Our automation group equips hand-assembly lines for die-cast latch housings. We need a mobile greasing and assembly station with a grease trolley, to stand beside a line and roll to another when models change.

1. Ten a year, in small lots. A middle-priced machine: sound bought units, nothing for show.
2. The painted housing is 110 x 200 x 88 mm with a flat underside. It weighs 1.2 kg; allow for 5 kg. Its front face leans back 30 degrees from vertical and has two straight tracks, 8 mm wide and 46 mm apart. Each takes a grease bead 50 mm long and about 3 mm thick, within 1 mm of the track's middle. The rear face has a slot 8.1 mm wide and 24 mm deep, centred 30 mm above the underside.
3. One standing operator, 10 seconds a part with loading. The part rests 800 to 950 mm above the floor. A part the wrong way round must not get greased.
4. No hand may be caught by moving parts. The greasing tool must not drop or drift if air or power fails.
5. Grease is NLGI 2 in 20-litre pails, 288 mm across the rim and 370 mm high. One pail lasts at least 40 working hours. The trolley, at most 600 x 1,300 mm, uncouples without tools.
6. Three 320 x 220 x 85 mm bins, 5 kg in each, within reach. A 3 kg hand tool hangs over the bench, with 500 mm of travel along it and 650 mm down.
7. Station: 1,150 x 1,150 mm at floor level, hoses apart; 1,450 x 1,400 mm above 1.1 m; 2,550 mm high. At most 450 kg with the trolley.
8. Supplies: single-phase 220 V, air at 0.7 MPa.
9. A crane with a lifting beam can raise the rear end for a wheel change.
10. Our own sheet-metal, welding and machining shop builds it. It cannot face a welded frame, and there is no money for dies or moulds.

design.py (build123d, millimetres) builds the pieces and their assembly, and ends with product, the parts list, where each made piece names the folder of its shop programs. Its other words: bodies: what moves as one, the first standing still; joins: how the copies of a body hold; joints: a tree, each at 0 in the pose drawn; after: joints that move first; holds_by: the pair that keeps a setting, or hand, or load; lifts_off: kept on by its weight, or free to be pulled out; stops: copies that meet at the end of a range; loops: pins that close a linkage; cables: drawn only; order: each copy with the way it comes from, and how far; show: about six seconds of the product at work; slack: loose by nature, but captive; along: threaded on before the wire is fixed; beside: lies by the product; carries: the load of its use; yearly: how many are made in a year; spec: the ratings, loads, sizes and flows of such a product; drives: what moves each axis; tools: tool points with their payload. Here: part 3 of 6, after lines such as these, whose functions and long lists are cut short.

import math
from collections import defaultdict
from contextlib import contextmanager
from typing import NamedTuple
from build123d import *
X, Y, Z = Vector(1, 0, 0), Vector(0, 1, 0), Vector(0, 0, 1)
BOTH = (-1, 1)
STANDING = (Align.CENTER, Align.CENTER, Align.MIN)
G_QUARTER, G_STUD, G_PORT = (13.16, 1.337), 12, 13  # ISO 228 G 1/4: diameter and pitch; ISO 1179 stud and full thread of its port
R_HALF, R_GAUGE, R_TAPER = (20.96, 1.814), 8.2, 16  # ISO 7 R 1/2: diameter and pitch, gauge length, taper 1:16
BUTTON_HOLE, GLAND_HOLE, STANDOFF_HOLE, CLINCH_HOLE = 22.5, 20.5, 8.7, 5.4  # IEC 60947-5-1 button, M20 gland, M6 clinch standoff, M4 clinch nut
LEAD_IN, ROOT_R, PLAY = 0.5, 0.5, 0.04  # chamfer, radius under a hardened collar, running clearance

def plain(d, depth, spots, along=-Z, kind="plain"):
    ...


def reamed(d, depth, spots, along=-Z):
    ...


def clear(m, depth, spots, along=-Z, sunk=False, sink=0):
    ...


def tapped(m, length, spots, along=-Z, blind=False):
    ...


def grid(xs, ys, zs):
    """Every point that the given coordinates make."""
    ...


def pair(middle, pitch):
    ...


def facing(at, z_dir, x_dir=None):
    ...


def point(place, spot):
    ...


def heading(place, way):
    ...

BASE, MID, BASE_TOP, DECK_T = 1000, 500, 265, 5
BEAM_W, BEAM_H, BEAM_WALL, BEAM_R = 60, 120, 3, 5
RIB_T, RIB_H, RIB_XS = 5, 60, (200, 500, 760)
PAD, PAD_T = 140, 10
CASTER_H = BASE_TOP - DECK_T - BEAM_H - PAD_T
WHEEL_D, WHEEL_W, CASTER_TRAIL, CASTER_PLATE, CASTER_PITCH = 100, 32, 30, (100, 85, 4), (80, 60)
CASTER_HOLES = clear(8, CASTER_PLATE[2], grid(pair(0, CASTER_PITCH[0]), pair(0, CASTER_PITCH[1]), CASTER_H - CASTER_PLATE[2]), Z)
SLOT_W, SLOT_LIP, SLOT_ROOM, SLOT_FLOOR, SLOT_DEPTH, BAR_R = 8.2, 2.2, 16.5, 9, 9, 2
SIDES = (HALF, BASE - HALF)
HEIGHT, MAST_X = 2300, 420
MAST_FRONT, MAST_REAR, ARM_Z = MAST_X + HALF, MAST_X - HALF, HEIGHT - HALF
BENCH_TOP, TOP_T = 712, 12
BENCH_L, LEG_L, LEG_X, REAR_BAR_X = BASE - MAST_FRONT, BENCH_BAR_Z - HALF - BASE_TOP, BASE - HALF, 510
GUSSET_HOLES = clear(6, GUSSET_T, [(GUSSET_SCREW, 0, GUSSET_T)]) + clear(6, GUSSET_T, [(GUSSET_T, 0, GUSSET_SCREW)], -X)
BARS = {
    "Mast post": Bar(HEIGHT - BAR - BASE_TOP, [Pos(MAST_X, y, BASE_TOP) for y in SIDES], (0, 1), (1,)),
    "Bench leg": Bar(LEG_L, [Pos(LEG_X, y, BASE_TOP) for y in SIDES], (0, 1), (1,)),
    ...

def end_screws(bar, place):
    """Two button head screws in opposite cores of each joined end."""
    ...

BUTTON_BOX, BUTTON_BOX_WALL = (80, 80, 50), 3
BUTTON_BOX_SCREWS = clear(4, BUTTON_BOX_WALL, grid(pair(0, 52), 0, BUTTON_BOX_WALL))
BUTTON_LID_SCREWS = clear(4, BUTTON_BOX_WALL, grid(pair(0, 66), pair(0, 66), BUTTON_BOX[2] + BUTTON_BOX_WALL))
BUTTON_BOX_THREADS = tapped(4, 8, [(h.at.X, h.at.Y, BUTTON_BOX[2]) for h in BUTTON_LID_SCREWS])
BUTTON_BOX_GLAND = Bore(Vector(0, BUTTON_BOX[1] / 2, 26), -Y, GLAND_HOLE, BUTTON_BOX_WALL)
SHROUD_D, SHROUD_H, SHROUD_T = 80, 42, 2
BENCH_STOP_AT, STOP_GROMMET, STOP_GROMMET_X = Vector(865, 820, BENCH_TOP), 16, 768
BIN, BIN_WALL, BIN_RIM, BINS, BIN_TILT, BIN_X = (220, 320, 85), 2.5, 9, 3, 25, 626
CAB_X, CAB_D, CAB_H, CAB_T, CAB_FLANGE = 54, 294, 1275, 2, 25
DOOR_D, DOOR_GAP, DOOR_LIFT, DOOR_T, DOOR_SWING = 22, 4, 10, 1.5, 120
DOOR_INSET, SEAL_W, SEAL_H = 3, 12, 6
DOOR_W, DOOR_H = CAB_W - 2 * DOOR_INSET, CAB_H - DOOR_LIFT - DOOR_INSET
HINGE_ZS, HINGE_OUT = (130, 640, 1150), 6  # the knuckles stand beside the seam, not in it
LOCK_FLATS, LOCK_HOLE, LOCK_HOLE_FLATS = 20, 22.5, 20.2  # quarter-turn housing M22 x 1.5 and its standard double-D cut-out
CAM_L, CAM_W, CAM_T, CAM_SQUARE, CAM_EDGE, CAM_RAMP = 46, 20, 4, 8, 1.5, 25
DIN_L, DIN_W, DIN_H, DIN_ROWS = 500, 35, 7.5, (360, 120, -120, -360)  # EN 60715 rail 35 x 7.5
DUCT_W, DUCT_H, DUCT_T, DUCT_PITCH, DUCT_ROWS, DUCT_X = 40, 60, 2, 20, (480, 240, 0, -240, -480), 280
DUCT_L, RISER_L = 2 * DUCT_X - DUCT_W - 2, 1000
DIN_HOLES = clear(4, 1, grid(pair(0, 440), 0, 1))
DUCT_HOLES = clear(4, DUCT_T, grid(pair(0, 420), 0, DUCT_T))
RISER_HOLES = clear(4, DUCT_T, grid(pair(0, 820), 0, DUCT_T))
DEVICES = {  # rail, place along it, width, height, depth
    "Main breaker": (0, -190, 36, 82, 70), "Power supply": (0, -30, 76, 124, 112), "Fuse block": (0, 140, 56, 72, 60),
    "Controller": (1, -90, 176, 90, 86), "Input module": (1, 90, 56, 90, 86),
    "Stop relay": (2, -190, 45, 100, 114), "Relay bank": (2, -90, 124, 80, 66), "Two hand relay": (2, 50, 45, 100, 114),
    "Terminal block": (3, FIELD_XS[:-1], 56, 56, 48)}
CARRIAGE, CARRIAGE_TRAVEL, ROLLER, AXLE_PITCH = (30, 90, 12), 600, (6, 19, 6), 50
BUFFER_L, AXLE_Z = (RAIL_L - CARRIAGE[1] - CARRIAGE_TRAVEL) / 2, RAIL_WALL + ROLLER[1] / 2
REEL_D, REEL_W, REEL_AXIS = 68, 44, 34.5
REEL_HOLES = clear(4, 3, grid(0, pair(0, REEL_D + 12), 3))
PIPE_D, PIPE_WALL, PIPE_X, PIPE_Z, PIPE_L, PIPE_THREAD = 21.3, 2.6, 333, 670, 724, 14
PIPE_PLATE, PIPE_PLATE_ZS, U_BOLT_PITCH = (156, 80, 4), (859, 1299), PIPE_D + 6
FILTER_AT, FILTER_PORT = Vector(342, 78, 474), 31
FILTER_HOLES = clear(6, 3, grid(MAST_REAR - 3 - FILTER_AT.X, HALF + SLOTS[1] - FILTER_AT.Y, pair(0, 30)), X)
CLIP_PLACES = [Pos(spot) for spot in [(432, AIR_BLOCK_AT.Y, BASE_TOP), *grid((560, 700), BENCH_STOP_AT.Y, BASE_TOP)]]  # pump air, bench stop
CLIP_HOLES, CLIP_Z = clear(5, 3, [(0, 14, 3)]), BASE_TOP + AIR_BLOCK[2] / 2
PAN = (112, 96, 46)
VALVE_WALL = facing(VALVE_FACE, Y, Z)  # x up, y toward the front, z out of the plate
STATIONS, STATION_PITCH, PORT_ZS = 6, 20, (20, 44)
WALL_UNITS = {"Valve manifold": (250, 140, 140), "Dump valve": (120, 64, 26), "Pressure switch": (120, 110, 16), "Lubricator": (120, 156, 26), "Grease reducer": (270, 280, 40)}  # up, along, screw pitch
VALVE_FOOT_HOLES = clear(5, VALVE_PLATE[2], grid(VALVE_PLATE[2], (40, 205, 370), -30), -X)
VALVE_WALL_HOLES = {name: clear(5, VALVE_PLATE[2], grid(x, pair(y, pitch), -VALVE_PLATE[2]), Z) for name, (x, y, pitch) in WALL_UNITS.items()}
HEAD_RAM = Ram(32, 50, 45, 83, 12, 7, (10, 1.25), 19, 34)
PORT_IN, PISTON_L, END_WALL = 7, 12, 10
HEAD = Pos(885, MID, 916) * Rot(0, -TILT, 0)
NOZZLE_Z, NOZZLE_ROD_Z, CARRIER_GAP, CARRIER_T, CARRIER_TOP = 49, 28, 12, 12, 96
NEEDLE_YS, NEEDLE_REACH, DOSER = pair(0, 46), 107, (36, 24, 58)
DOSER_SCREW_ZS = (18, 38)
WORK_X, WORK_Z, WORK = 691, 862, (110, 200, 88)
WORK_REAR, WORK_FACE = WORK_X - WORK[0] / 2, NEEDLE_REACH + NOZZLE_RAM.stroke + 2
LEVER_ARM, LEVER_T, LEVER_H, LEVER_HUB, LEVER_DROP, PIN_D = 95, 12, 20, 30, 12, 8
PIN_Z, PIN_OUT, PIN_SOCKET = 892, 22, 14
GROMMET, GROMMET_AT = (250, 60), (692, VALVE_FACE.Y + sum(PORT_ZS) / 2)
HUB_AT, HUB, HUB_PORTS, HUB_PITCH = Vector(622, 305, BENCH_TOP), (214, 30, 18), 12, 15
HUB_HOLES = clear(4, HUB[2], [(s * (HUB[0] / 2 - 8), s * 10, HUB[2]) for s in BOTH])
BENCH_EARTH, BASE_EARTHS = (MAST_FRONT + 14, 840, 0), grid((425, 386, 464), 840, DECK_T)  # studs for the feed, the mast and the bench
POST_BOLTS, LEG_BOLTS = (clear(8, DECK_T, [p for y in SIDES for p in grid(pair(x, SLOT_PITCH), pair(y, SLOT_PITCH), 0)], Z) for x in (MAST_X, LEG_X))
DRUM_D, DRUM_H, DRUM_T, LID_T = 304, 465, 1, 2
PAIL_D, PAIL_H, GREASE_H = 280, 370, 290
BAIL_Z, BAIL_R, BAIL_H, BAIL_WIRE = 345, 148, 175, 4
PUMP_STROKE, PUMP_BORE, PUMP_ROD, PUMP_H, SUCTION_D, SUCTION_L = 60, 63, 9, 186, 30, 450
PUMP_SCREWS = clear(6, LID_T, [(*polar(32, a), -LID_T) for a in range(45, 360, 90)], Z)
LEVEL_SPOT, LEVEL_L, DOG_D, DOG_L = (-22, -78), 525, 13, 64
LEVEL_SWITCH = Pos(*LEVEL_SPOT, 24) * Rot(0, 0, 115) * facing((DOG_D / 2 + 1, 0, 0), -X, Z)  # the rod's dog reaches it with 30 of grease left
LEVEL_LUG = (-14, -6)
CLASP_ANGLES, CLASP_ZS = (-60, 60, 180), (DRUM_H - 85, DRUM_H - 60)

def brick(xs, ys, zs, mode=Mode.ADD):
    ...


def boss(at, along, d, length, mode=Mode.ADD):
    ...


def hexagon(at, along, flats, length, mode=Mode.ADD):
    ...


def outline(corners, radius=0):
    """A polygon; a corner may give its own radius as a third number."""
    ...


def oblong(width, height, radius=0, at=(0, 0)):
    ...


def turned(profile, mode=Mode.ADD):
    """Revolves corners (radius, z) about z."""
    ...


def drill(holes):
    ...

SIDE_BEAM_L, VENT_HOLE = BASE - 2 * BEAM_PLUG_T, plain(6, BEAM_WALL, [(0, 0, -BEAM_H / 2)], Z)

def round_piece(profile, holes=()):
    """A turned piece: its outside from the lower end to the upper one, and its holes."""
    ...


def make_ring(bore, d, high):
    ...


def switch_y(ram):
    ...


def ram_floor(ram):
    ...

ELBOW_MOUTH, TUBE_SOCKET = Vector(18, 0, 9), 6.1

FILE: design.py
DOSER_PORTS = tapped(5, 4, [(0, DOSER[2] - 9, -9)], -Y) + tapped(5, 4, [(0, 34, -DOSER[0])], Z)  # grease, pilot air
DOSER_HOLES = DOSER_PORTS + tapped(4, 10, grid(0, DOSER_SCREW_ZS, 0)) + tapped(6, 7, [(0, 0, -DOSER[0])], Z)


def make_dosing_valve():
    length, width, height = DOSER
    with BuildPart() as valve:
        extrude(outline([(-7, -9, 4), (7, -9, 4), (7, 9, 0), (width / 2, 9), (width / 2, height - 9), (-width / 2, height - 9), (-width / 2, 9), (-7, 9, 0)], 2), -length)
        drill(DOSER_HOLES)
        boss(DOSER_PORTS[0].at, Vector(0, -49, -18), 2.5, 53, Mode.SUBTRACT)
        boss((0, 0, -length), Z, 3, 12, Mode.SUBTRACT)
        boss((-width / 2, 34, -8), X, 6, 4, Mode.SUBTRACT)  # vent of the spring chamber
    return valve.part


def make_needle():
    length = NEEDLE_REACH - CARRIER_GAP - CARRIER_T - DOSER[0]
    with BuildPart() as needle:
        turned([(0, -6), (3, -6), (3, 0), (4, 0), (4, 18), (2, 24), (2, length - 6), (1.2, length), (0, length)])
        hexagon((0, 0, 0), Z, 10, 7)
        boss((0, 0, -6), Z, 1.4, length + 6, Mode.SUBTRACT)
    return needle.part


def make_workpiece():
    face = Pos(-WORK_X, -MID, -WORK_Z) * HEAD * Pos(-WORK_FACE, 0, 0)
    with BuildPart() as work:
        extrude(oblong(*WORK[:2], 10), WORK[2])
        with Locations(face):
            brick((0, 100), (-150, 150), (0, 200), Mode.SUBTRACT)
            for y in NEEDLE_YS:
                brick((-3, 0), pair(y, 8), (NOZZLE_Z - 6, NOZZLE_Z + HEAD_RAM.stroke + 6), Mode.SUBTRACT)
        for s in BOTH:
            extrude(Plane.XZ.offset(s * WORK[1] / 2) * outline([(-44, 6), (44, 6), (4, 80), (-44, 80)], 4), -s * 88, mode=Mode.SUBTRACT)
        with BuildSketch(Plane((-WORK[0] / 2, 0, PIN_Z - WORK_Z), x_dir=Z, z_dir=X)):  # the pin sets y, the nest's floor z
            SlotCenterToCenter(1, PIN_D + 0.1)
        extrude(amount=24, mode=Mode.SUBTRACT)
    return work.part


# ================================================================ Air and grease units
def make_ball_valve():
    with BuildPart() as valve:
        hexagon((0, 0, 0), Z, 26, 15)
        hexagon((0, 0, 43), Z, 26, 15)
        turned([(0, 15), (12, 15), (15, 21), (15, 37), (12, 43), (0, 43)])
        boss((0, 0, 29), -Y, 14, 24)
        boss((0, -10, 29), -Y, 7 + PLAY, 14, Mode.SUBTRACT)
        boss((0, -10, 29), -Y, 9 + PLAY, 3 + PLAY, Mode.SUBTRACT)
        boss((0, 0, 0), Z, 14, 58, Mode.SUBTRACT)
        drill(VALVE_ENDS)
    return valve.part


TEE_ENDS = [h._replace(sink=22.5) for h in tapped(R_HALF, 14, [(0, 0, 0)])]
VALVE_ENDS = [TEE_ENDS[0]._replace(along=Z), TEE_ENDS[0]._replace(at=Z * 58)]
PIPE_IN = round(R_GAUGE + R_HALF[1])  # made up one turn past hand-tight, with sealant


def make_valve_handle():
    with BuildPart() as handle:
        extrude(Plane.XZ * outline([(-7, -8, 5), (7, -8, 5), (7, 16), (11, 22), (11, 72, 9), (-11, 72, 9), (-11, 22), (-7, 16)]), 5)
        boss((0, 0, 0), Y, 7, 16)
        boss((0, 13, 0), Y, 9, 3)
        hexagon((0, -5, 0), -Y, 10, 4)
    return handle.part


def make_pipe_elbow():
    with BuildPart() as fitting:
        turned([(0, -PIPE_IN), (R_HALF[0] / 2, -PIPE_IN), (R_HALF[0] / 2, 0), (11, 0), (11, 26), (0, 26)])
        boss((0, 0, 15), -X, 18, 24)
        boss((0, 0, 15), -X, 10.2, 24, Mode.SUBTRACT)
        boss((0, 0, -PIPE_IN), Z, 12, 33, Mode.SUBTRACT)
    return fitting.part


def make_inlet_tee():
    """Tee with the line's quick coupler on its branch and a capped dirt leg below."""
    with BuildPart() as tee:
        turned([(0, 0), (17, 0), (17, -9), (14.5, -11), (14.5, -45), (17, -47), (17, -56), (12, -56), (12, -62), (17, -62), (17, -80), (11, -87), (0, -87)])
        boss((0, 0, -28), Y, 27, 28)
        boss((0, 20, -28), Y, 33, 8)
        boss((0, 28, -28), Y, 13, 24)
        boss((0, 0, 0), -Z, 16, 78, Mode.SUBTRACT)
        boss((0, 0, -28), Y, 8, 52, Mode.SUBTRACT)
        drill(TEE_ENDS)
    return tee.part


def make_u_bolt():
    r = U_BOLT_PITCH / 2
    with BuildPart() as bolt:
        with BuildLine(Plane.XZ) as path:
            Line((r, -24), (r, 0))
            CenterArc((0, 0), r, 0, 180)
            Line((-r, 0), (-r, -24))
        with BuildSketch(Plane((r, 0, -24))):
            Circle(3)
        sweep(path=path.wire())
    return bolt.part


def make_cable_tie():
    with BuildPart() as tie:
        with BuildSketch():
            for grow, mode in ((1, Mode.ADD), (0, Mode.SUBTRACT)):
                SlotCenterPoint((0, 8), (0, 0), PIPE_D + 2 * grow, mode=mode)
        extrude(amount=5)
    return tie.part


def make_tube_clip():
    high = CLIP_Z - BASE_TOP
    with BuildPart() as clip:
        brick((-6, 6), (0, 20), (0, 3))
        brick((-6, 6), (0, 3), (0, high))
        boss((-6, 0, high), X, 15, 12)
        boss((-6, 0, high), X, 10.2, 12, Mode.SUBTRACT)
        drill(CLIP_HOLES)
    return clip.part


def make_filter_regulator():
    wall = MAST_REAR - FILTER_AT.X
    with BuildPart() as unit:
        extrude(oblong(44, 52, 8), 18, both=True)
        boss((0, -26, 0), -Y, 24, 12)  # gauge
        brick((18, wall), (-20, -12), (-12, 12))
        brick((wall - 3, wall), (-45, 20), (-25, 25))
        boss((-FILTER_PORT, 0, 0), X, 14, 2 * FILTER_PORT)
        for x in pair(0, 2 * FILTER_PORT):
            boss((x, -8, 0), Y, 16, 34)
            boss((x, -4, 0), Y, 10.2, 30, Mode.SUBTRACT)
        boss((-FILTER_PORT, 0, 0), X, 7, 2 * FILTER_PORT, Mode.SUBTRACT)
        boss((0, 0, -18), Z, 14, 32, Mode.SUBTRACT)
        drill(FILTER_HOLES)
    return unit.part


def make_regulator_knob():
    return round_piece([(21, 0), (21, 10), (18, 12), (17, 38), (14, 40)])


def make_filter_bowl():
    with BuildPart() as bowl:
        turned([(24, 0), (27, 0), (27, -30), (20, -44), (13, -46), (13, -62), (0, -62), (0, -42), (18, -41), (24, -29)])
    return bowl.part


def make_drip_pan():
    length, width, height = PAN
    with BuildPart() as pan:
        loft([oblong(length - 26, width - 26, 12), Pos(0, 0, height) * oblong(length - 14, width - 14, 14)])
        extrude(Pos(0, 0, height) * oblong(length, width, 12), -1.5)
        loft([Pos(0, 0, 1) * oblong(length - 28, width - 28, 11), Pos(0, 0, height) * oblong(length - 16, width - 16, 13)], mode=Mode.SUBTRACT)
    return pan.part


HOSE_END_L, PUSH_IN_L, GREASE_UNION_L = 46, 20, 24


def union(length, sleeve, socket, bore=6):
    """G 1/4 stud with a hexagon and a socket for a hose or tube."""
    with BuildPart() as end:
        turned([(0, -G_STUD), (G_QUARTER[0] / 2, -G_STUD), (G_QUARTER[0] / 2, 10), (sleeve / 2, 11), (sleeve / 2, length), (0, length)])
        hexagon((0, 0, 0), Z, 19, 8)
        boss((0, 0, -G_STUD), Z, bore, G_STUD + length, Mode.SUBTRACT)
        boss((0, 0, length), -Z, socket, length - 9, Mode.SUBTRACT)
    return end.part


def make_hose_end():
    return union(HOSE_END_L, 17, 12.9)


def make_push_in_fitting():
    return union(PUSH_IN_L, 16, 10.2)


def make_grease_union():
    with BuildPart() as fitting:
        hexagon((0, 0, GREASE_UNION_L), -Z, 14, 12)  # union nut over the cutting ring
        boss((0, 0, GREASE_UNION_L), -Z, 10, 12, Mode.SUBTRACT)
        add(union(GREASE_UNION_L, 12, TUBE_SOCKET, 4))
    return fitting.part


COUPLER_L = 52
COUPLER_PORT = tapped(G_QUARTER, G_PORT, [(0, 0, COUPLER_L)])
COUPLER_NOSE = [(6, 8), (6, 14), (4.5, 15), (4.5, 18), (6, 19), (6, 28)]  # the socket's balls lock in the groove


def make_coupler_plug():
    with BuildPart() as plug:
        turned([(0, -G_STUD), (G_QUARTER[0] / 2, -G_STUD), (G_QUARTER[0] / 2, 1), (6, 1), *COUPLER_NOSE[1:], (0, COUPLER_NOSE[-1][1])])
        hexagon((0, 0, 0), Z, 19, 7)
        boss((0, 0, -G_STUD), Z, 6, COUPLER_L, Mode.SUBTRACT)
    return plug.part

def make_coupler_socket():
    with BuildPart() as socket:
        turned([*COUPLER_NOSE, (0, COUPLER_NOSE[-1][1]), (0, 38), (10, 38), (10, 30), (12.5, 30), (12.5, COUPLER_NOSE[0][1])])
        hexagon((0, 0, COUPLER_L), -Z, 22, 14)
        boss((0, 0, 0), Z, 6, COUPLER_L, Mode.SUBTRACT)
        drill(COUPLER_PORT)
    return socket.part


def wall_threads(name):
    return tapped(5, 10, grid(0, pair(0, WALL_UNITS[name][2]), 0), Z)


STATION_YS = [(k - (STATIONS - 1) / 2) * STATION_PITCH for k in range(STATIONS)]
AIR_LINE_Z = 30  # the air units' common bore, from the valve plate


def make_valve_manifold():
    with BuildPart() as manifold:
        brick((-20, 20), (-80, 80), (0, 56))
        for y in STATION_YS:
            brick((-30, 18), pair(y, 18), (56, 82))
            brick((-62, -30), pair(y, 15), (58, 80))
            for z in PORT_ZS:
                boss((20, y, z), X, 12, 8)
                boss((28, y, z), -X, TUBE_SOCKET, 16, Mode.SUBTRACT)
        boss((-20, 70, 30), -X, 16, 34)  # silencer
        boss((-20, -30, AIR_LINE_Z), X, 10.2, 16, Mode.SUBTRACT)
        brick((-14, 14), (-94, -80), (18, 42))  # D-sub plug
        drill(wall_threads("Valve manifold"))
    return manifold.part


FORK_PITCH, FORK_L = 11, 26


def make_tube_fork():
    with BuildPart() as fork:
        extrude(oblong(2 * FORK_PITCH, FORK_PITCH, 5), FORK_L)
        boss((0, 0, 0), -Z, TUBE_SOCKET, 14)
        boss((0, 0, 8), -Z, 4, 22, Mode.SUBTRACT)
        for x in pair(0, FORK_PITCH):
            boss((x, 0, 4), Z, TUBE_SOCKET, FORK_L, Mode.SUBTRACT)
        brick(pair(0, FORK_PITCH), (-1.5, 1.5), (5, 9), Mode.SUBTRACT)
    return fork.part


def make_port_plug():
    return round_piece([(TUBE_SOCKET / 2, -14), (TUBE_SOCKET / 2, 0), (4, 0), (4, 16)])


JOINER_T, JOINER_BORE, JOINER_L, JOINER_RING = 6, 14.4, 7, (12, 1.5)  # O-ring ISO 3601 12 x 1.5, squeezed by a fifth
JOINER_RING_ZS = pair(0, JOINER_T + JOINER_L)
MODULES = {"Dump valve": (48, (1,), (0, -24), Y), "Pressure switch": (32, BOTH, (22, 0), -X), "Lubricator": (48, (-1,), (0, 24), -Y)}  # width, joined sides, place and way of the port
MODULE_PORTS = {name: tapped(G_QUARTER, G_PORT, [(*spot, AIR_LINE_Z)], way) for name, (_, _, spot, way) in MODULES.items()}


def air_module(name):
    width, joined, *_ = MODULES[name]
    brick((-22, 22), pair(0, width), (0, 54))
    boss((0, -width / 2, AIR_LINE_Z), Y, 9, width, Mode.SUBTRACT)
    for s in joined:
        drill(reamed(JOINER_BORE, JOINER_L + 0.5, [(0, s * width / 2, AIR_LINE_Z)], Y * -s))
    drill(wall_threads(name) + MODULE_PORTS[name])


def make_module_joiner():
    """A spacer whose two spigots seal in the modules' bores."""
    r, root, groove, end = JOINER_BORE / 2 - 0.05, JOINER_RING[0] / 2, pair(JOINER_RING_ZS[1], 2), JOINER_T / 2 + JOINER_L
    half = [(17, JOINER_T / 2), (r, JOINER_T / 2), (r, groove[0]), (root, groove[0]), (root, groove[1]), (r, groove[1]), (r, end - LEAD_IN), (r - LEAD_IN, end), (4.5, end)]
    with BuildPart() as joiner:
        turned(half + [(x, -z) for x, z in half[::-1]])
    return joiner.part


def make_joiner_seal():
    with BuildPart() as ring:
        Torus(sum(JOINER_RING) / 2, JOINER_RING[1] / 2)
    return ring.part


def make_dump_valve():
    with BuildPart() as valve:
        air_module("Dump valve")
        brick((22, 66), (-14, 14), (14, 46))
        boss((-22, 0, AIR_LINE_Z), -X, 22, 42)
    return valve.part


def make_pressure_switch():
    with BuildPart() as switch:
        air_module("Pressure switch")
        brick((-15, 15), (-15, 15), (54, 80))
        boss((0, 0, AIR_LINE_Z), X, 8, 22, Mode.SUBTRACT)
    return switch.part


def make_lubricator():
    with BuildPart() as unit:
        air_module("Lubricator")
        boss((-22, 0, AIR_LINE_Z), -X, 40, 66)
        boss((22, 0, AIR_LINE_Z), X, 16, 24)
    return unit.part


REDUCER_INLET = tapped(G_QUARTER, G_PORT, [(-88, 0, AIR_LINE_Z)], X)
REDUCER_OUTLETS = tapped(G_QUARTER, G_PORT, grid(28, pair(0, 30), sum(PORT_ZS) / 2), -X)
RELIEF_PORT = tapped(G_QUARTER, G_PORT, [(0, 28, AIR_LINE_Z)], -Y)
REDUCER_THREADS = wall_threads("Grease reducer") + REDUCER_INLET + REDUCER_OUTLETS + RELIEF_PORT
RELIEF_OUTLET = tapped((20, 1.5), 9, [(-24, 0, 32)], X)


def make_grease_reducer():
    with BuildPart() as unit:
        brick((-28, 28), (-28, 28), (0, 56))
        boss((0, 0, 56), Z, 40, 46)
        hexagon((0, 0, 102), Z, 13, 16)
        boss((0, -28, 32), -Y, 44, 22)  # gauge
        hexagon((-28, 0, AIR_LINE_Z), -X, 27, 60)  # strainer
        boss((0, 0, AIR_LINE_Z - 6), Z, 16, 14, Mode.SUBTRACT)
        for port in REDUCER_INLET + REDUCER_OUTLETS + RELIEF_PORT:
            start = port.at + port.along * (G_PORT - 3)
            boss(start, Z * AIR_LINE_Z - start, 5, (Z * AIR_LINE_Z - start).length, Mode.SUBTRACT)
        drill(REDUCER_THREADS)
    return unit.part


def make_relief_valve():
    outlet = RELIEF_OUTLET[0]
    with BuildPart() as valve:
        brick((outlet.at.X, 12), (-13.5, 13.5), (0, 46))
        boss((0, 0, 0), -Z, G_QUARTER[0], G_STUD)
        boss((0, 0, 46), Z, 20, 22)  # spring cap
        hexagon((0, 0, 68), Z, 13, 6)
        boss((0, 0, -G_STUD), Z, 6, G_STUD + outlet.at.Z + 4, Mode.SUBTRACT)
        boss(outlet.at, X, 5, -outlet.at.X, Mode.SUBTRACT)
        drill(RELIEF_OUTLET)
    return valve.part


def make_catch_bottle():
    with BuildPart() as bottle:
        turned([(8, -8), (10, -8), (10, 0), (14, 0), (25, 12), (25, 130), (0, 130), (0, 128.5), (23.5, 128.5), (23.5, 12.5), (13, 2), (8, 2)])
        boss((0, 0, 18), X, 2, 25, Mode.SUBTRACT)  # vent
    return bottle.part


def make_grommet():
    length, width = GROMMET
    with BuildPart() as grommet:
        extrude(oblong(length + 10, width + 10, 19), 2)
        extrude(oblong(length, width, 14), -TOP_T)
        extrude(oblong(length - 6, width - 6, 11), TOP_T, both=True, mode=Mode.SUBTRACT)
    return grommet.part


def make_round_grommet():
    r = STOP_GROMMET / 2
    with BuildPart() as grommet:
        turned([(r - 2, -TOP_T), (r, -TOP_T), (r, 0), (r + 2, 0), (r + 2, 2), (r - 2, 2)])
    return grommet.part


# ================================================================ Electrical units
HUB_XS = [(k - (HUB_PORTS - 1) / 2) * HUB_PITCH for k in range(HUB_PORTS)]
HUB_SOCKET, TRUNK_PLUG_L = tapped((12, 1), 9, [(-HUB[0] / 2, 0, HUB[2] / 2)], X), 52
SENSOR_PLUG_L, SENSOR_PLUG_THREAD = 30, tapped((8, 1), 6, [(0, 0, 0)], Z)


def make_sensor_distributor():
    with BuildPart() as hub:
        extrude(oblong(*HUB[:2], 5), HUB[2])
        for x in HUB_XS:
            boss((x, 0, HUB[2]), Z, 10, 12)
        drill(HUB_HOLES + HUB_SOCKET)
    return hub.part


def make_trunk_plug():
    return round_piece([(6, -8), (6, 0), (8, 0), (8, 14), (6.5, 15), (6.5, 38), (8, 39), (8, TRUNK_PLUG_L - 2), (6, TRUNK_PLUG_L)])


def make_sensor_plug():
    return round_piece([(5.5, 0), (5.5, 10), (4.5, 11), (4.5, SENSOR_PLUG_L)], SENSOR_PLUG_THREAD + plain(6.1, 12, [(0, 0, 0)], Z))


def make_din_rail():
    half = [(13.5, 0), (13.5, DIN_H - 1), (DIN_W / 2, DIN_H - 1), (DIN_W / 2, DIN_H), (12.5, DIN_H), (12.5, 1)]
    with BuildPart() as rail:
        extrude(Plane.YZ * outline(half + [(-y, z) for y, z in half[::-1]]), DIN_L / 2, both=True)
        drill(DIN_HOLES)
    return rail.part


def duct(length, holes):
    with BuildPart() as channel:
        Box(length, DUCT_W, DUCT_H, align=STANDING)
        brick(pair(0, length), pair(0, DUCT_W - 2 * DUCT_T), (DUCT_T, DUCT_H), Mode.SUBTRACT)
        with Locations((0, 0, 10)), GridLocations(DUCT_PITCH, 0, 2 * int((length / 2 - 12) // DUCT_PITCH) + 1, 1):
            Box(13, DUCT_W, DUCT_H, align=STANDING, mode=Mode.SUBTRACT)
        drill(holes)
    return channel.part


def make_wiring_duct():
    return duct(DUCT_L, DUCT_HOLES)


def make_riser_duct():
    return duct(RISER_L, RISER_HOLES)


def make_duct_lid(length):
    with BuildPart() as lid:
        brick(pair(0, length), pair(0, DUCT_W + 1.6), (-5, 1.5))
        brick(pair(0, length), pair(0, DUCT_W), (-5, 0), Mode.SUBTRACT)
    return lid.part


SLOT_COVER_Z, SLOT_COVER_L = 410, 500  # over each palm button's cable


def make_slot_cover():
    half = [(5.5, 0.8), (5.5, 0), (SLOT_W / 2, 0), (SLOT_W / 2, -SLOT_LIP), (3.2, -SLOT_LIP), (3.2, 0)]
    with BuildPart() as cover:
        extrude(outline(half + [(-x, y) for x, y in half[::-1]]), SLOT_COVER_L)
    return cover.part


def make_device(name):
    """A unit that clips on the rail, with a row of terminals above and below."""
    _, _, width, height, depth = DEVICES[name]
    with BuildPart() as unit:
        brick(pair(0, width), pair(0, height), (4.5, depth - 12))
        brick(pair(0, width), pair(0, height - 32), (depth - 12, depth))
        brick(pair(0, width), pair(0, DIN_W), (DIN_H - 1, DIN_H), Mode.SUBTRACT)
        brick(pair(0, width), pair(0, DIN_W - 3), (0, DIN_H), Mode.SUBTRACT)
        with Locations((0, 0, depth - 12)), GridLocations(10, height - 16, int(width // 10), 2):
            Box(6, 7, 8, mode=Mode.SUBTRACT)
    return unit.part


GLAND_L = 26


def make_cable_gland():
    with BuildPart() as gland:
        turned([(0, -9), (10, -9), (10, 20), (11.5, 20), (9, GLAND_L), (0, GLAND_L)])
        hexagon((0, 0, 0), Z, 24, 4)
        hexagon((0, 0, 8), Z, 24, 12)
        boss((0, 0, -9), Z, 13, GLAND_L + 9, Mode.SUBTRACT)
    return gland.part


def make_earth_gland():
    with BuildPart() as gland:
        turned([(0, -8), (6, -8), (6, 15), (7, 15), (5, 19), (0, 19)])
        hexagon((0, 0, 0), Z, 15, 3)
        hexagon((0, 0, 6), Z, 15, 9)
        boss((0, 0, -8), Z, 6.5, 27, Mode.SUBTRACT)
    return gland.part


def button(profile):
    """The head of a 22 mm control, with its threaded barrel."""
    return round_piece([(11, -14), (11, 0), (15, 0), *profile])


def make_push_button():
    return button([(15, 9), (12, 11), (12, 14), (10, 15)])


def make_pilot_lamp():
    return button([(15, 5), (13, 6), (12, 13), (7, 16)])


def make_stop_button():
    return button([(15, 10), (10, 12), (10, 18), (20, 18), (20, 25), (12, 30)])


def make_palm_button():
    return button([(15, 8), (10, 10), (10, 14), (30, 14), (30, 19), (16, 26)])


def make_palm_shroud():
    r, t = SHROUD_D / 2, SHROUD_T
    with BuildPart() as shroud:
        turned([(BUTTON_HOLE / 2, 0), (r, 0, 8), (r, SHROUD_H, 0.8), (r - t, SHROUD_H, 0.8), (r - t, t, 8 - t), (BUTTON_HOLE / 2, t)])
    return shroud.part


def make_button_box():
    (width, height, depth), t = BUTTON_BOX, BUTTON_BOX_WALL
    with BuildPart() as box:
        extrude(oblong(width, height, 6), depth)
        extrude(Pos(0, 0, t) * oblong(width - 2 * t, height - 2 * t, 3), depth, mode=Mode.SUBTRACT)
        for h in BUTTON_BOX_THREADS:
            boss(h.at, -Z, 11, depth)
        drill([*BUTTON_BOX_SCREWS, *BUTTON_BOX_THREADS, BUTTON_BOX_GLAND])
    return box.part


def make_button_box_lid():
    with BuildPart() as lid:
        extrude(Pos(0, 0, BUTTON_BOX[2]) * oblong(*BUTTON_BOX[:2], 6), BUTTON_BOX_WALL)
        drill(BUTTON_LID_SCREWS + plain(BUTTON_HOLE, BUTTON_BOX_WALL, [(0, 0, BUTTON_BOX[2])], Z))
    return lid.part


def make_main_switch():
    with BuildPart() as switch:
        add(button([(30, 0), (30, 6), (18, 8), (18, 14)]))
        brick((-24, 24), (-5, 5), (8, 32))
    return switch.part


CONTACT_L = 46


def make_contact_block():
    with BuildPart() as block:
        boss((0, 0, 0), Z, 29, 14)
        brick((-15, 15), (-20, 20), (14, CONTACT_L))
        boss((0, 0, 0), Z, 22, 14, Mode.SUBTRACT)
    return block.part


def make_ring_terminal():
    with BuildPart() as lug:
        add(make_ring(6.4, 11, 1))
        brick((4.5, 12), (-2.5, 2.5), (0, 1))
        brick((10, 18), (-2.5, 2.5), (0, 5))
        boss((18, 0, 2.5), -X, 3.6, 7, Mode.SUBTRACT)
    return lug.part


def make_toothed_washer():
    with BuildPart() as washer:
        add(make_ring(6.4, 11, 0.7))
        with PolarLocations(5.5, 12):
            Box(2.6, 0.8, 2, mode=Mode.SUBTRACT)
    return washer.part


def make_weld_stud():
    return round_piece([(8, 0), (8, 1.5), (3, 1.5), (3, 12)])  # its flange is kept bare, as the toothed washer's seat


def make_clinch_stud():
    return round_piece([(3, 0), (3, 11.4), (2.4, 12)])


def make_mains_plug():
    with BuildPart() as plug:  # CEE 7/4
        turned([(0, 0), (7, 0), (9, 20), (18.5, 30), (18.5, 52), (0, 52)])
        for x in pair(0, 19):
            boss((x, 0, 52), Z, 4.8, 19)
    return plug.part


def make_hinge_base():
    """Weld-on hinge, lower half, with the pin and a lug that ends the swing."""
    with BuildPart() as hinge:
        boss((0, 0, -22), Z, 11, 22)
        boss((0, 0, 0), Z, 6 - PLAY, 18)
        brick((2, 20), (HINGE_OUT - 4, HINGE_OUT), (-22, 0))
        with Locations(Rot(0, 0, DOOR_SWING)):
            brick((-12, 0), (-2, 2), (-8, 0))
            brick((-12, -6.5), (-2, 2), (0, 8))
    return hinge.part


def make_hinge_leaf():
    with BuildPart() as hinge:
        boss((0, 0, 0), Z, 11, 22)
        brick((-24, -2), (HINGE_OUT - 4, HINGE_OUT), (0, 22))
        brick((-24, -8), (HINGE_OUT, HINGE_OUT + DOOR_INSET), (0, 22))
        boss((0, 0, 0), Z, 6, 19, Mode.SUBTRACT)
    return hinge.part


LOCK_GRIP = DOOR_D + DOOR_GAP + CAB_T


def make_door_seal():
    """Glued round the cabinet's opening; the door's edge sinks a third of the way in."""
    with BuildPart() as seal:
        with BuildSketch():
            Rectangle(DOOR_W + 2, DOOR_H + 2)
            Rectangle(DOOR_W + 2 - 2 * SEAL_W, DOOR_H + 2 - 2 * SEAL_W, mode=Mode.SUBTRACT)
        extrude(amount=SEAL_H)
    return seal.part


def make_lock_housing():
    with BuildPart() as housing:
        turned([(7, -18), (11, -18), (11, 0), (14, 0), (13, 4), (7, 4)])
        for s in BOTH:  # flats that keep it from turning in the door
            brick((s * LOCK_FLATS / 2, s * LOCK_HOLE / 2), pair(0, LOCK_HOLE), (-18, 0), Mode.SUBTRACT)
    return housing.part


def make_lock_knob():
    with BuildPart() as knob:
        turned([(0, -LOCK_GRIP), (9, -LOCK_GRIP), (9, -18.05), (6.97, -18.05), (6.97, 4.05), (10, 4.05), (10, 7), (0, 7)])
        brick((-15, 15), (-3, 3), (7, 20))
        boss((0, 0, 7), Z, 16, 14)  # lock cylinder
        brick((-3.5, 3.5), (-0.8, 0.8), (6, 21), Mode.SUBTRACT)
        brick(pair(0, CAM_SQUARE), pair(0, CAM_SQUARE), (-LOCK_GRIP, 0.3 - LOCK_GRIP - CAM_T))
        drill(KNOB_THREAD)
    return knob.part


KNOB_THREAD = tapped(5, 12, [(0, 0, 0.3 - LOCK_GRIP - CAM_T)], Z)


def make_rail_buffer():
    return round_piece([(8, 0), (8, BUFFER_L - 4), (5, BUFFER_L)])


def make_spring_balancer():
    with BuildPart() as reel:
        extrude(oblong(24, CARRIAGE[1], 3), 3)
        boss((-REEL_W / 2, 0, REEL_AXIS), X, REEL_D, REEL_W)
        hexagon((REEL_W / 2, 0, REEL_AXIS), -X, 6, 8, Mode.SUBTRACT)  # tension adjuster
        boss((0, 0, 0), Z, 5, 10, Mode.SUBTRACT)
        drill(REEL_HOLES)
    return reel.part


def make_line_stop():
    """Crimped on the line; the spring draws it up against the reel."""
    return round_piece([(3, -16), (5, -13), (5, -2), (4, 0)], plain(2, 16, [(0, 0, 0)]))


def make_tool_hook():
    with BuildPart() as hook:
        with BuildLine(Plane.YZ) as path:
            FilletPolyline((0, 0), (0, -18), (-9, -27), (-9, -44), (9, -44), (9, -30), radius=7)
        with BuildSketch():
            Circle(2)
        sweep(path=path.wire())
        boss((0, 0, 0), -Z, 7, 12)
    return hook.part


# ================================================================ Grease pump
CLASPS = [Rot(0, 0, a) * facing((DRUM_D / 2 + 2, 0, 0), X, Y) for a in CLASP_ANGLES]  # y up, z out of the drum
CLASP_HOLES = clear(4, 2, grid(0, CLASP_ZS, 2))
DRUM_THREADS = [h for place in CLASPS for h in tapped(4, 5, [point(place, (0, z, 0)) for z in CLASP_ZS], heading(place, -Z))]
PUMP_THREADS = tapped(6, 10, [(h.at.X, h.at.Y, 0) for h in PUMP_SCREWS], Z)
PUMP_PORT_X, PUMP_AIR_Z, PUMP_GREASE_Z = 112, 72, 28
LID_THREAD = tapped((8, 1), LEVEL_LUG[1] - LEVEL_LUG[0], [point(LEVEL_SWITCH, Z * LEVEL_LUG[0])], heading(LEVEL_SWITCH, Z))
FOLLOWER_THREAD = tapped(8, 12, [(*LEVEL_SPOT, 16)])


def make_drum():
    r = DRUM_D / 2
    with BuildPart() as drum:
        turned([(0, 0), (r + 2, 0), (r + 2, 8), (r, 10), (r, DRUM_H - 8), (r + 2, DRUM_H - 6), (r + 2, DRUM_H), (r - DRUM_T, DRUM_H), (r - DRUM_T, 2), (0, 2)])
        with Locations(CLASPS):
            brick((-9, 9), (CLASP_ZS[0] - 10, CLASP_ZS[1] + 10), (-5, 0))
        drill(DRUM_THREADS)
    return drum.part


def make_drum_lid():
    r = DRUM_D / 2 + 2.3
    with BuildPart() as lid:
        turned([(SUCTION_D / 2 + 1, 0), (r + 1.7, 0, 2), (r + 1.7, -18), (r, -18), (r, -LID_T), (SUCTION_D / 2 + 1, -LID_T)])
        boss((*LEVEL_SPOT, 0), Z, 34, 14)
        with Locations(LEVEL_SWITCH):
            brick((-LEVEL_SWITCH.position.Z, 8), (-8, 8), LEVEL_LUG)
        drill(PUMP_SCREWS + LID_THREAD + plain(8.4, 16, [(*LEVEL_SPOT, 14)]))
    return lid.part


def make_lid_clasp():
    top = DRUM_H + LID_T
    with BuildPart() as clasp:
        extrude(Plane.YZ * outline([(CLASP_ZS[0] - 10, 0), (top - 40, 0), (top - 30, 3), (top, 3), (top, -8), (top + 2, -8), (top + 2, 5), (top - 31, 5), (top - 41, 2),
                                    (CLASP_ZS[0] - 10, 2)]), 9, both=True)
        for s in BOTH:
            extrude(Plane.YZ.offset(s * 9) * outline([(top - 135, 5), (top - 95, 0), (top - 42, 0), (top - 42, 13), (top - 135, 9)]), s * 2)
        brick((-11, 11), (top - 135, top - 112), (6, 9))
        drill(CLASP_HOLES)
    return clasp.part


def make_pail():
    r = PAIL_D / 2
    with BuildPart() as pail:
        turned([(0, 0), (r + 1, 0), (r + 1, PAIL_H - 5), (r + 4, PAIL_H - 5), (r + 4, PAIL_H), (r, PAIL_H), (r, 1), (0, 1)])
        for s in BOTH:
            boss((0, s * (r + 0.5), BAIL_Z), Y * s, 18, 5)
            boss((0, s * (r + 1.5), BAIL_Z), Y * s, BAIL_WIRE - 0.3, 4, Mode.SUBTRACT)
    return pail.part


def make_pail_bail():
    """It leans on the drum's wall, with its grip above the pail's rim."""
    lean = math.degrees(math.acos((DRUM_D / 2 - DRUM_T - BAIL_WIRE / 2 - 0.5) / BAIL_H))
    with BuildPart() as bail:
        with BuildLine(Plane((0, 0, 0), x_dir=Y, z_dir=heading(Rot(0, lean, 0), Z))) as path:
            EllipticalCenterArc((0, 0), BAIL_R, BAIL_H, start_angle=-1, arc_size=182)
        with BuildSketch(Plane(path.wire() @ 0, z_dir=path.wire() % 0)):
            Circle(BAIL_WIRE / 2)
        sweep(path=path.wire())
        for s in BOTH:
            boss((0, s * BAIL_R, 0), Y * -s, BAIL_WIRE - 0.4, 6)
    return bail.part


def make_grease():
    return make_ring(SUCTION_D + 0.4, PAIL_D - 0.4, GREASE_H)


def make_follower_plate():
    bore, r = SUCTION_D / 2 + 0.2, PAIL_D / 2 - 0.2
    with BuildPart() as follower:
        turned([(bore, 30), (28, 30), (50, 0), (r, 0), (r, 6), (r - 6, 2), (52, 2), (30, 36), (bore, 36)])
        boss((*LEVEL_SPOT, 1), Z, 16, 15)
        drill(FOLLOWER_THREAD)
    return follower.part


def make_level_rod():
    top = LEVEL_L - 8
    return round_piece([(4, 0), (4, top - DOG_L), (DOG_D / 2, top - DOG_L), (DOG_D / 2, top), (4, top), (4, LEVEL_L - 2), (2.5, LEVEL_L)])


def make_air_motor():
    r = PUMP_BORE / 2
    with BuildPart() as motor:
        turned([(0, 0), (41, 0), (41, 12), (33, 16), (33, 44), (26, 50), (26, 82), (39, 88), (39, 98), (36, 100), (36, PUMP_H, 10), (0, PUMP_H)])
        for z in (PUMP_AIR_Z, PUMP_GREASE_Z):
            boss((0, 0, z), X, 20, 42)
        boss((0, 0, 96), Z, 2 * r, PUMP_STROKE + 18, Mode.SUBTRACT)
        boss((0, 0, 0), Z, PUMP_ROD + PLAY, 100, Mode.SUBTRACT)
        boss((0, 0, 0), Z, 22, 36, Mode.SUBTRACT)
        boss((0, 0, PUMP_GREASE_Z), X, 6, 42, Mode.SUBTRACT)
        boss((14, 0, PUMP_AIR_Z), X, 6, 28, Mode.SUBTRACT)
        boss((17, 0, PUMP_AIR_Z - 4), Z, 7, 30, Mode.SUBTRACT)
        drill(PUMP_THREADS)
    return motor.part


def make_pump_silencer():
    with BuildPart() as silencer:
        boss((0, 0, 0), Z, 14, 56)
        for z in range(2, 56, 9):
            boss((0, 0, z), Z, 19, 5)
        boss((0, 0, 49), -X, 8, 22)
    return silencer.part


def make_suction_tube():
    r, valve = SUCTION_D / 2, PUMP_STROKE + 14 - SUCTION_L
    with BuildPart() as tube:
        turned([(11, 0), (r, 0), (r, -SUCTION_L), (11, -SUCTION_L), (11, valve), ((PUMP_ROD + PLAY) / 2, valve), ((PUMP_ROD + PLAY) / 2, valve + 14), (11, valve + 14)])
        brick((-r, r), (-5, 5), (8 - SUCTION_L, 40 - SUCTION_L), Mode.SUBTRACT)
    return tube.part


def make_pump_rod():
    """Shovel, lower piston and air piston on one rod."""
    r, low, piston, air = PUMP_ROD / 2, 5 - SUCTION_L, PUMP_STROKE + 34 - SUCTION_L, (PUMP_BORE - PLAY) / 2
    return round_piece([(10.5, low), (10.5, low + 4), (r, low + 4), (r, piston), (10.97, piston), (10.97, piston + 24), (r, piston + 24), (r, 96), (air, 96), (air, 114)])


PUMP_PORT = tapped(G_QUARTER, G_PORT, [(PUMP_PORT_X, 0, 0)], -X)
BLEED_PORT, BLEED_PLUG_Z, BLEED_L = tapped(G_QUARTER, G_PORT, [(82, 24, 0)], -Y), 24, 120  # the spout reaches past the lid, over a cup


def make_pump_regulator():
    with BuildPart() as unit:
        hexagon((42, 0, 0), X, 19, PUMP_PORT_X - 42)
        brick((62, 98), (-18, 18), (-16, 16))
        boss((80, 0, 16), Z, 28, 34)
        boss((80, -18, 0), -Y, 40, 18)
        boss((42, 0, 0), X, 6, PUMP_PORT_X, Mode.SUBTRACT)
        drill(PUMP_PORT)
    return unit.part


def make_pump_check_valve():
    bleed = BLEED_PORT[0].at
    with BuildPart() as valve:
        boss((42, 0, 0), X, 14, 30)
        hexagon((66, 0, 0), X, 22, PUMP_PORT_X - 66)
        boss(bleed, -Y, 21, bleed.Y)
        boss((42, 0, 0), X, 6, PUMP_PORT_X, Mode.SUBTRACT)
        boss(bleed, -Y, 4, bleed.Y, Mode.SUBTRACT)
        drill(PUMP_PORT + BLEED_PORT)
    return valve.part


def make_bleed_valve():
    with BuildPart() as valve:
        brick((-12, 12), (-12, 12), (0, 2 * BLEED_PLUG_Z))
        boss((0, 0, 0), -Z, G_QUARTER[0], G_STUD)
        boss((0, 0, 0), Z, 10, BLEED_L)
        boss((0, 0, -G_STUD), Z, 4, G_STUD + BLEED_L, Mode.SUBTRACT)
        boss((-6, 0, BLEED_PLUG_Z), X, 14 + PLAY, 12 + PLAY, Mode.SUBTRACT)
        boss((0, 0, BLEED_PLUG_Z), X, 8 + PLAY, 12, Mode.SUBTRACT)
    return valve.part


def make_bleed_handle():
    """Plug, stem and lever; the lever lies along the plug's bore."""
    with BuildPart() as handle:
        turned([(0, -6), (7, -6), (7, 6), (4, 6), (4, 15), (0, 15)])
        extrude(Pos(0, 0, 15) * oblong(54, 12, 5, (20, 0)), 4)
        boss((-7, 0, 0), X, 4, 14, Mode.SUBTRACT)
    return handle.part


# ================================================================ Bins
def make_bin():
    width, length, height = BIN
    inner = (width - 2 * BIN_RIM, length - 2 * BIN_RIM)
    with BuildPart() as crate:
        extrude(oblong(*inner, 6), height)
        for z, t in ((0, 3), (height - 15, 2.5), (height - 3, 3)):
            extrude(Pos(0, 0, z + 4 * (z == 0)) * oblong(width, length, 10), t)
        with Locations(grid((*pair(0, 128), *pair(0, 168), *pair(0, 192)), 0, 4)):
            Box(2.5, length, height - 4, align=STANDING)
        with Locations(grid(0, (*pair(0, 100), *pair(0, 262), *pair(0, 290)), 4)):
            Box(width, 2.5, height - 4, align=STANDING)
        extrude(Pos(0, 0, BIN_WALL) * oblong(inner[0] - 2 * BIN_WALL, inner[1] - 2 * BIN_WALL, 4), height, mode=Mode.SUBTRACT)
        extrude(Plane.XZ * oblong(76, 22, 4, (0, height - 31)), length, both=True, mode=Mode.SUBTRACT)
    return crate.part


# ================================================================ Places, in the order of assembly
# The caster bolts, the pin's rod thread and all screws that ride on a slide are set with medium thread locker.
PLACES, BODIES, JOINS, STEPS, BODY, EXIT = defaultdict(list), defaultdict(list), [], [[]], ["frame"], []
FLAT, ON_EDGE, UPSIDE_DOWN = Rot(0, 0, 0), Rot(90, 0, 0), Rot(180, 0, 0)


def copies(name, places, body=None):
    names = []
    for place in places if isinstance(places, list) else [places]:
        PLACES[name].append(place)
        names.append(f"{name}-{len(PLACES[name])}")
    BODIES[body or BODY[-1]] += names
    return names


def step(names, way, travel, then=(), **more):
    further = [list(move) for move in (*then, *EXIT)]
    STEPS[-1].append({"put": names, **({"path": [list(way * travel), *further]} if further else {"from": list(way), "travel": travel}), **more})


def fit(name, places, way=Z, travel=60, body=None, **more):
    names = copies(name, places, body)
    step(names, way, travel, **more)
    return names if isinstance(places, list) else names[0]


def join(names, other, how):
    JOINS.extend([name, other, how] for name in (names if isinstance(names, list) else [names]))


@contextmanager
def aside(name, way, travel, **more):
    """A group that is built on the bench and then brought in as one."""
    STEPS.append([])
    yield
    steps = STEPS.pop()
    STEPS[-1].append({"group": name, "steps": steps})
    step([f"@{name}"], way, travel, **more)


@contextmanager
def reached_by(*moves):
    """The further moves that lead from a cramped place into the open."""
    EXIT.extend(moves)
    yield
    EXIT.clear()


@contextmanager
def moving(body):
    BODY.append(body)
    yield
    BODY.pop()


def screw(name, place, holes, lift=0):
    seats = [place * facing(h.at + h.along * (h.seat[1] - lift), -h.along) for h in holes]
    return fit(name, seats, heading(seats[0], Z), float(name.rpartition("x")[2]) + holes[0].seat[1] + 10)


def nut(name, place, holes, grip):
    seats = [place * facing(h.at + h.along * grip, h.along) for h in holes]
    return fit(name, seats, heading(seats[0], Z), 25)


def slot_nuts(place, holes, slot):
    for h in holes:
        at, out = point(place, h.at + h.along * h.depth), heading(place, -h.along)
        fit("Slot nut", facing(at, out, slot.cross(out)), out, 15, turn={"at": list(at), "axis": list(out), "angle": 90})


def fit_on_slots(name, place, holes, slot, screws="Button screw M6x10", way=None, travel=40):
    slot_nuts(place, holes, slot)
    copy = fit(name, place, way or heading(place, -holes[0].along), travel)
    screw(screws, place, holes)
    return copy


def fit_bar(name, k):
    """A bar, with its end screws turned in until their heads just pass behind the lips."""
    bar = BARS[name]
    copy = fit(name, bar.places[k])
    heads = end_screws(bar, bar.places[k])
    for first in range(0, len(heads), 2):
        fit("Button screw M8x20", heads[first:first + 2], heading(heads[first], Z), 30)
    return copy


def slide_bar(name, k, way, travel):
    with aside(f"{name.lower()} {k + 1}", way, travel):
        return fit_bar(name, k)


def fit_gusset(corner, first, second, side, on_plate=False):
    place = facing(corner, second, first)
    if not on_plate:
        slot_nuts(place, GUSSET_HOLES[:1], first)
    slot_nuts(place, GUSSET_HOLES[1:], second)
    fit("Gusset", place, (first + second).normalized(), 40)
    for hole in GUSSET_HOLES:
        with reached_by(heading(place, -hole.along) * 30, side * 100):
            screw("Cap screw M6x12", place, [hole])


def fit_cap(name, k, end):
    bar = BARS[name]
    place = bar.places[k] * (Pos(0, 0, bar.length) if end else UPSIDE_DOWN)
    join(fit("End cap", place, heading(place, Z), 20), f"{name}-{k + 1}", "press")


def fit_button(name, place, wall):
    fit(name, place, heading(place, Z), 30)
    fit(f"{name} block", place * Pos(0, 0, -wall) * UPSIDE_DOWN, heading(place, -Z), 25)


def fit_gland(place, hole):
    seat = place * facing(hole.at, -hole.along)
    gland, lock_nut = ("Cable gland", "Gland nut") if hole.d == GLAND_HOLE else ("Earth gland", "Earth gland nut")
    fit(gland, seat, heading(seat, Z), 20)
    nut(lock_nut, place, [hole], hole.depth)


def fit_earth(place, screws="Button screw M6x10", bare=False):
    """One lug for one conductor. The toothed washer lies under it and bites through coat or oxide; on the bare brass bar it lies on top."""
    stack = [("Toothed washer", 0.7), ("Ring terminal", 1)][::-1 if bare else 1] + [(screws, 0)]
    for name, thick in stack:
        fit(name, place, heading(place, Z), 20)
        place = place * Pos(0, 0, thick)
    return PLACES["Ring terminal"][-1]


def fit_button_box(name, place, group, sheet=0):
    """A control in the lid of its own box; the box is screwed down through its floor, with nuts if it stands on a sheet."""
    top, out = place * Pos(0, 0, BUTTON_BOX[2] + BUTTON_BOX_WALL), heading(place, Z)
    shroud = SHROUD_T * (name == "Palm button")
    with aside(f"{group} box", out, 140):
        fit("Button box", place)
        fit_gland(place, BUTTON_BOX_GLAND)
    with reached_by(out * BUTTON_BOX[2]):
        screw("Cap screw M4x12", place, BUTTON_BOX_SCREWS)
    if sheet:
        nut("Nut M4", place, BUTTON_BOX_SCREWS, BUTTON_BOX_WALL + sheet)
    with aside(group, out, 140):
        fit("Button box lid", place)
        if shroud:
            fit("Palm shroud", top, out, 20)
        fit_button(name, top * Pos(0, 0, shroud), BUTTON_BOX_WALL + shroud)
    screw("Button screw M4x8", place, BUTTON_LID_SCREWS)


def fit_in_ports(name, place, ports, travel=20):
    """Screws a straight fitting into each port, up to its shoulder. Gives their places."""
    seats = [place * facing(h.at, -h.along, Z if h.along.X else X) for h in ports]
    for seat in seats:
        fit(name, seat, heading(seat, Z), travel)
    return seats


CASTER_JOINTS = []


def fit_caster(place, swivel, room=1):
    n, fork = len(CASTER_JOINTS) // 2 + 1, place * Rot(0, 0, swivel)
    wheel = fork * Pos(CASTER_TRAIL, 0, WHEEL_D / 2) * ON_EDGE
    parts = copies("Caster plate", place) + copies("Caster fork", fork, f"fork {n}") + copies("Caster wheel", wheel, f"wheel {n}")
    step(parts, -Z, 40)
    for h in CASTER_HOLES:
        fit("Hex bolt M8x12", place * facing(h.at, -Z), -Z, 14, then=[Vector(h.at.X, h.at.Y, 0) * room, -Z * 120])
    CASTER_JOINTS.append({"name": f"swivel {n}", "type": "hinge", "on": BODY[-1], "moves": f"fork {n}", "at": list(place.position), "axis": list(Z), "holds_by": parts[:2]})
    CASTER_JOINTS.append({"name": f"wheel {n}", "type": "hinge", "on": f"fork {n}", "moves": f"wheel {n}", "at": list(wheel.position), "axis": list(heading(wheel, Z)), "holds_by": parts[1:]})


def fit_cylinder(name, ram, place, body, way, travel):
    """A cylinder with its two switches. Gives the places where their leads leave."""
    ends = [place * Pos(0, switch_y(ram), ram_floor(ram) + PISTON_L / 2 + z) for z in (0, ram.stroke)]
    with aside(f"{body} cylinder", way, travel):
        parts = copies(f"{name} cylinder", place) + copies(f"{name} piston", place, body)
        step(parts, Z, 60)
        for end, s in zip(ends, BOTH):
            join(fit("Cylinder switch", end, heading(place, Z * s), 60), parts[0], "clamp")
    return [end * facing((0, -3.5, 0), -Y) for end in ends]


def fit_ports(name, place, ports, ways):
    """Screws a fitting into each port, its socket looking the given way. Gives the sockets."""
    seats = [facing(point(place, h.at), heading(place, -h.along), way) for h, way in zip(ports, ways)]
    for seat in seats:
        fit(name, seat, heading(seat, Z), 6)
    return [seat * facing(ELBOW_MOUTH, X) for seat in seats]


# Base: MAG welded upside down and painted; it stays on trestles until the posts and legs are screwed on from below
deck_place, beam_z = Pos(0, 0, BASE_TOP - DECK_T), BASE_TOP - DECK_T - BEAM_H / 2
deck = fit("Base deck", deck_place)
side_beams = fit("Base side beam", [Pos(MID, y, beam_z) for y in SIDES], -Z, 140)
end_beams = fit("Base end beam", [Pos(x, MID, beam_z) * Rot(0, 0, 90) for x in SIDES], -Z, 140)
ribs = fit("Base rib", [Pos(x, MID, BASE_TOP - DECK_T - RIB_H / 2) * Rot(0, 0, 90) for x in RIB_XS], -Z, 140)
join(side_beams + end_beams + ribs, deck, "weld")
pad_lines = pair(MID, BASE - PAD)
for beam, y, pad_y in zip(side_beams, SIDES, pad_lines):
    join(end_beams + ribs, beam, "weld")
    for s in BOTH:
        join(fit("Beam end plate", facing((MID + s * SIDE_BEAM_L / 2, y, beam_z), X * s, Y), X * s, 20), beam, "weld")
    join(fit("Caster pad", Pos(pad_lines[0], pad_y, CASTER_H), -Z, 20), beam, "weld")
    join(fit("Front caster pad", Pos(pad_lines[1], pad_y, CASTER_H) * (FLAT if y < MID else Pos(0, 0, PAD_T) * UPSIDE_DOWN), -Z, 20), beam, "weld")
join(fit("Weld stud", [deck_place * Pos(spot) for spot in BASE_EARTHS], Z, 30), deck, "weld")

# Mast posts and bench frame
for k in range(2):
    slide_bar("Mast post", k, Z, 40)
fit("Cap screw M8x20", [deck_place * facing(h.at, -Z) for h in POST_BOLTS], -Z, 160)
with aside("bench frame", Z, HEIGHT - BASE_TOP):
    fit_bar("Bench side bar", 0)
    slide_bar("Bench leg", 0, X, 80)
    slide_bar("Cross bar", 0, -X, 110)
    slide_bar("Cross bar", 1, X, 80)
    slide_bar("Bench side bar", 1, -X, BENCH_L + 20)
    slide_bar("Bench leg", 1, X, 80)
fit("Cap screw M8x20", [deck_place * facing(h.at, -Z) for h in LEG_BOLTS], -Z, 160)
for spot, swivel in zip(grid(pad_lines, pad_lines, 0), (-35, -35, -100, -100)):
    fit_caster(Pos(spot), swivel)

# Valve plate
unit_places = {name: VALVE_WALL * Pos(x, y) for name, (x, y, _) in WALL_UNITS.items()}

with aside("valve plate", Z, 5, then=[Y * 450]):
    fit("Valve plate", VALVE_WALL)
    fit("Valve manifold", unit_places["Valve manifold"], Y, 130)
    with aside("air modules", Y, 130):
        for name, (width, joined, *_) in MODULES.items():
            fit(name, unit_places[name], X, 20)
            if 1 in joined:
                joiner = unit_places[name] * facing((0, (width + JOINER_T) / 2, AIR_LINE_Z), Y)
                step(copies("Module joiner", joiner) + copies("Joiner seal", [joiner * Pos(0, 0, z) for z in JOINER_RING_ZS]), X, 20)
        air_inlet, air_branch, air_outlet = (fit_in_ports("Push in fitting", unit_places[name], ports)[0] for name, ports in MODULE_PORTS.items())
    with aside("grease reducer", Y, 130):
        reducer_place = unit_places["Grease reducer"]
        fit("Grease reducer", reducer_place)
        reducer_inlet, = fit_in_ports("Hose end", reducer_place, REDUCER_INLET)
        reducer_outlets = fit_in_ports("Grease union", reducer_place, REDUCER_OUTLETS)
        relief_place, = fit_in_ports("Relief valve", reducer_place, RELIEF_PORT)
        fit_in_ports("Catch bottle", relief_place, RELIEF_OUTLET)
    for holes in VALVE_WALL_HOLES.values():
        screw("Button screw M5x10", VALVE_WALL, holes)
    dosing_ports = [unit_places["Valve manifold"] * facing((28, STATION_YS[3], z), X, Y) for z in PORT_ZS]
    for name, place in zip(("Port plug", "Tube fork"), dosing_ports):
        join(fit(name, place, Z, 30), "Valve manifold-1", "press")  # pushed in by hand, and gripped by the port's collet
screw("Button screw M5x8", VALVE_WALL, VALVE_FOOT_HOLES)
base_earths = [fit_earth(deck_place * facing(spot, Z, way) * Pos(0, 0, 1.5), "Nut M6") for spot, way in zip(BASE_EARTHS, (-Y, Y, -Y))]
for place in CLIP_PLACES:
    fit("Tube clip", place, Z, 30)
    screw("Button screw M5x8", place, CLIP_HOLES)

# Top plate
top_place = Pos(0, 0, BENCH_TOP - TOP_T)
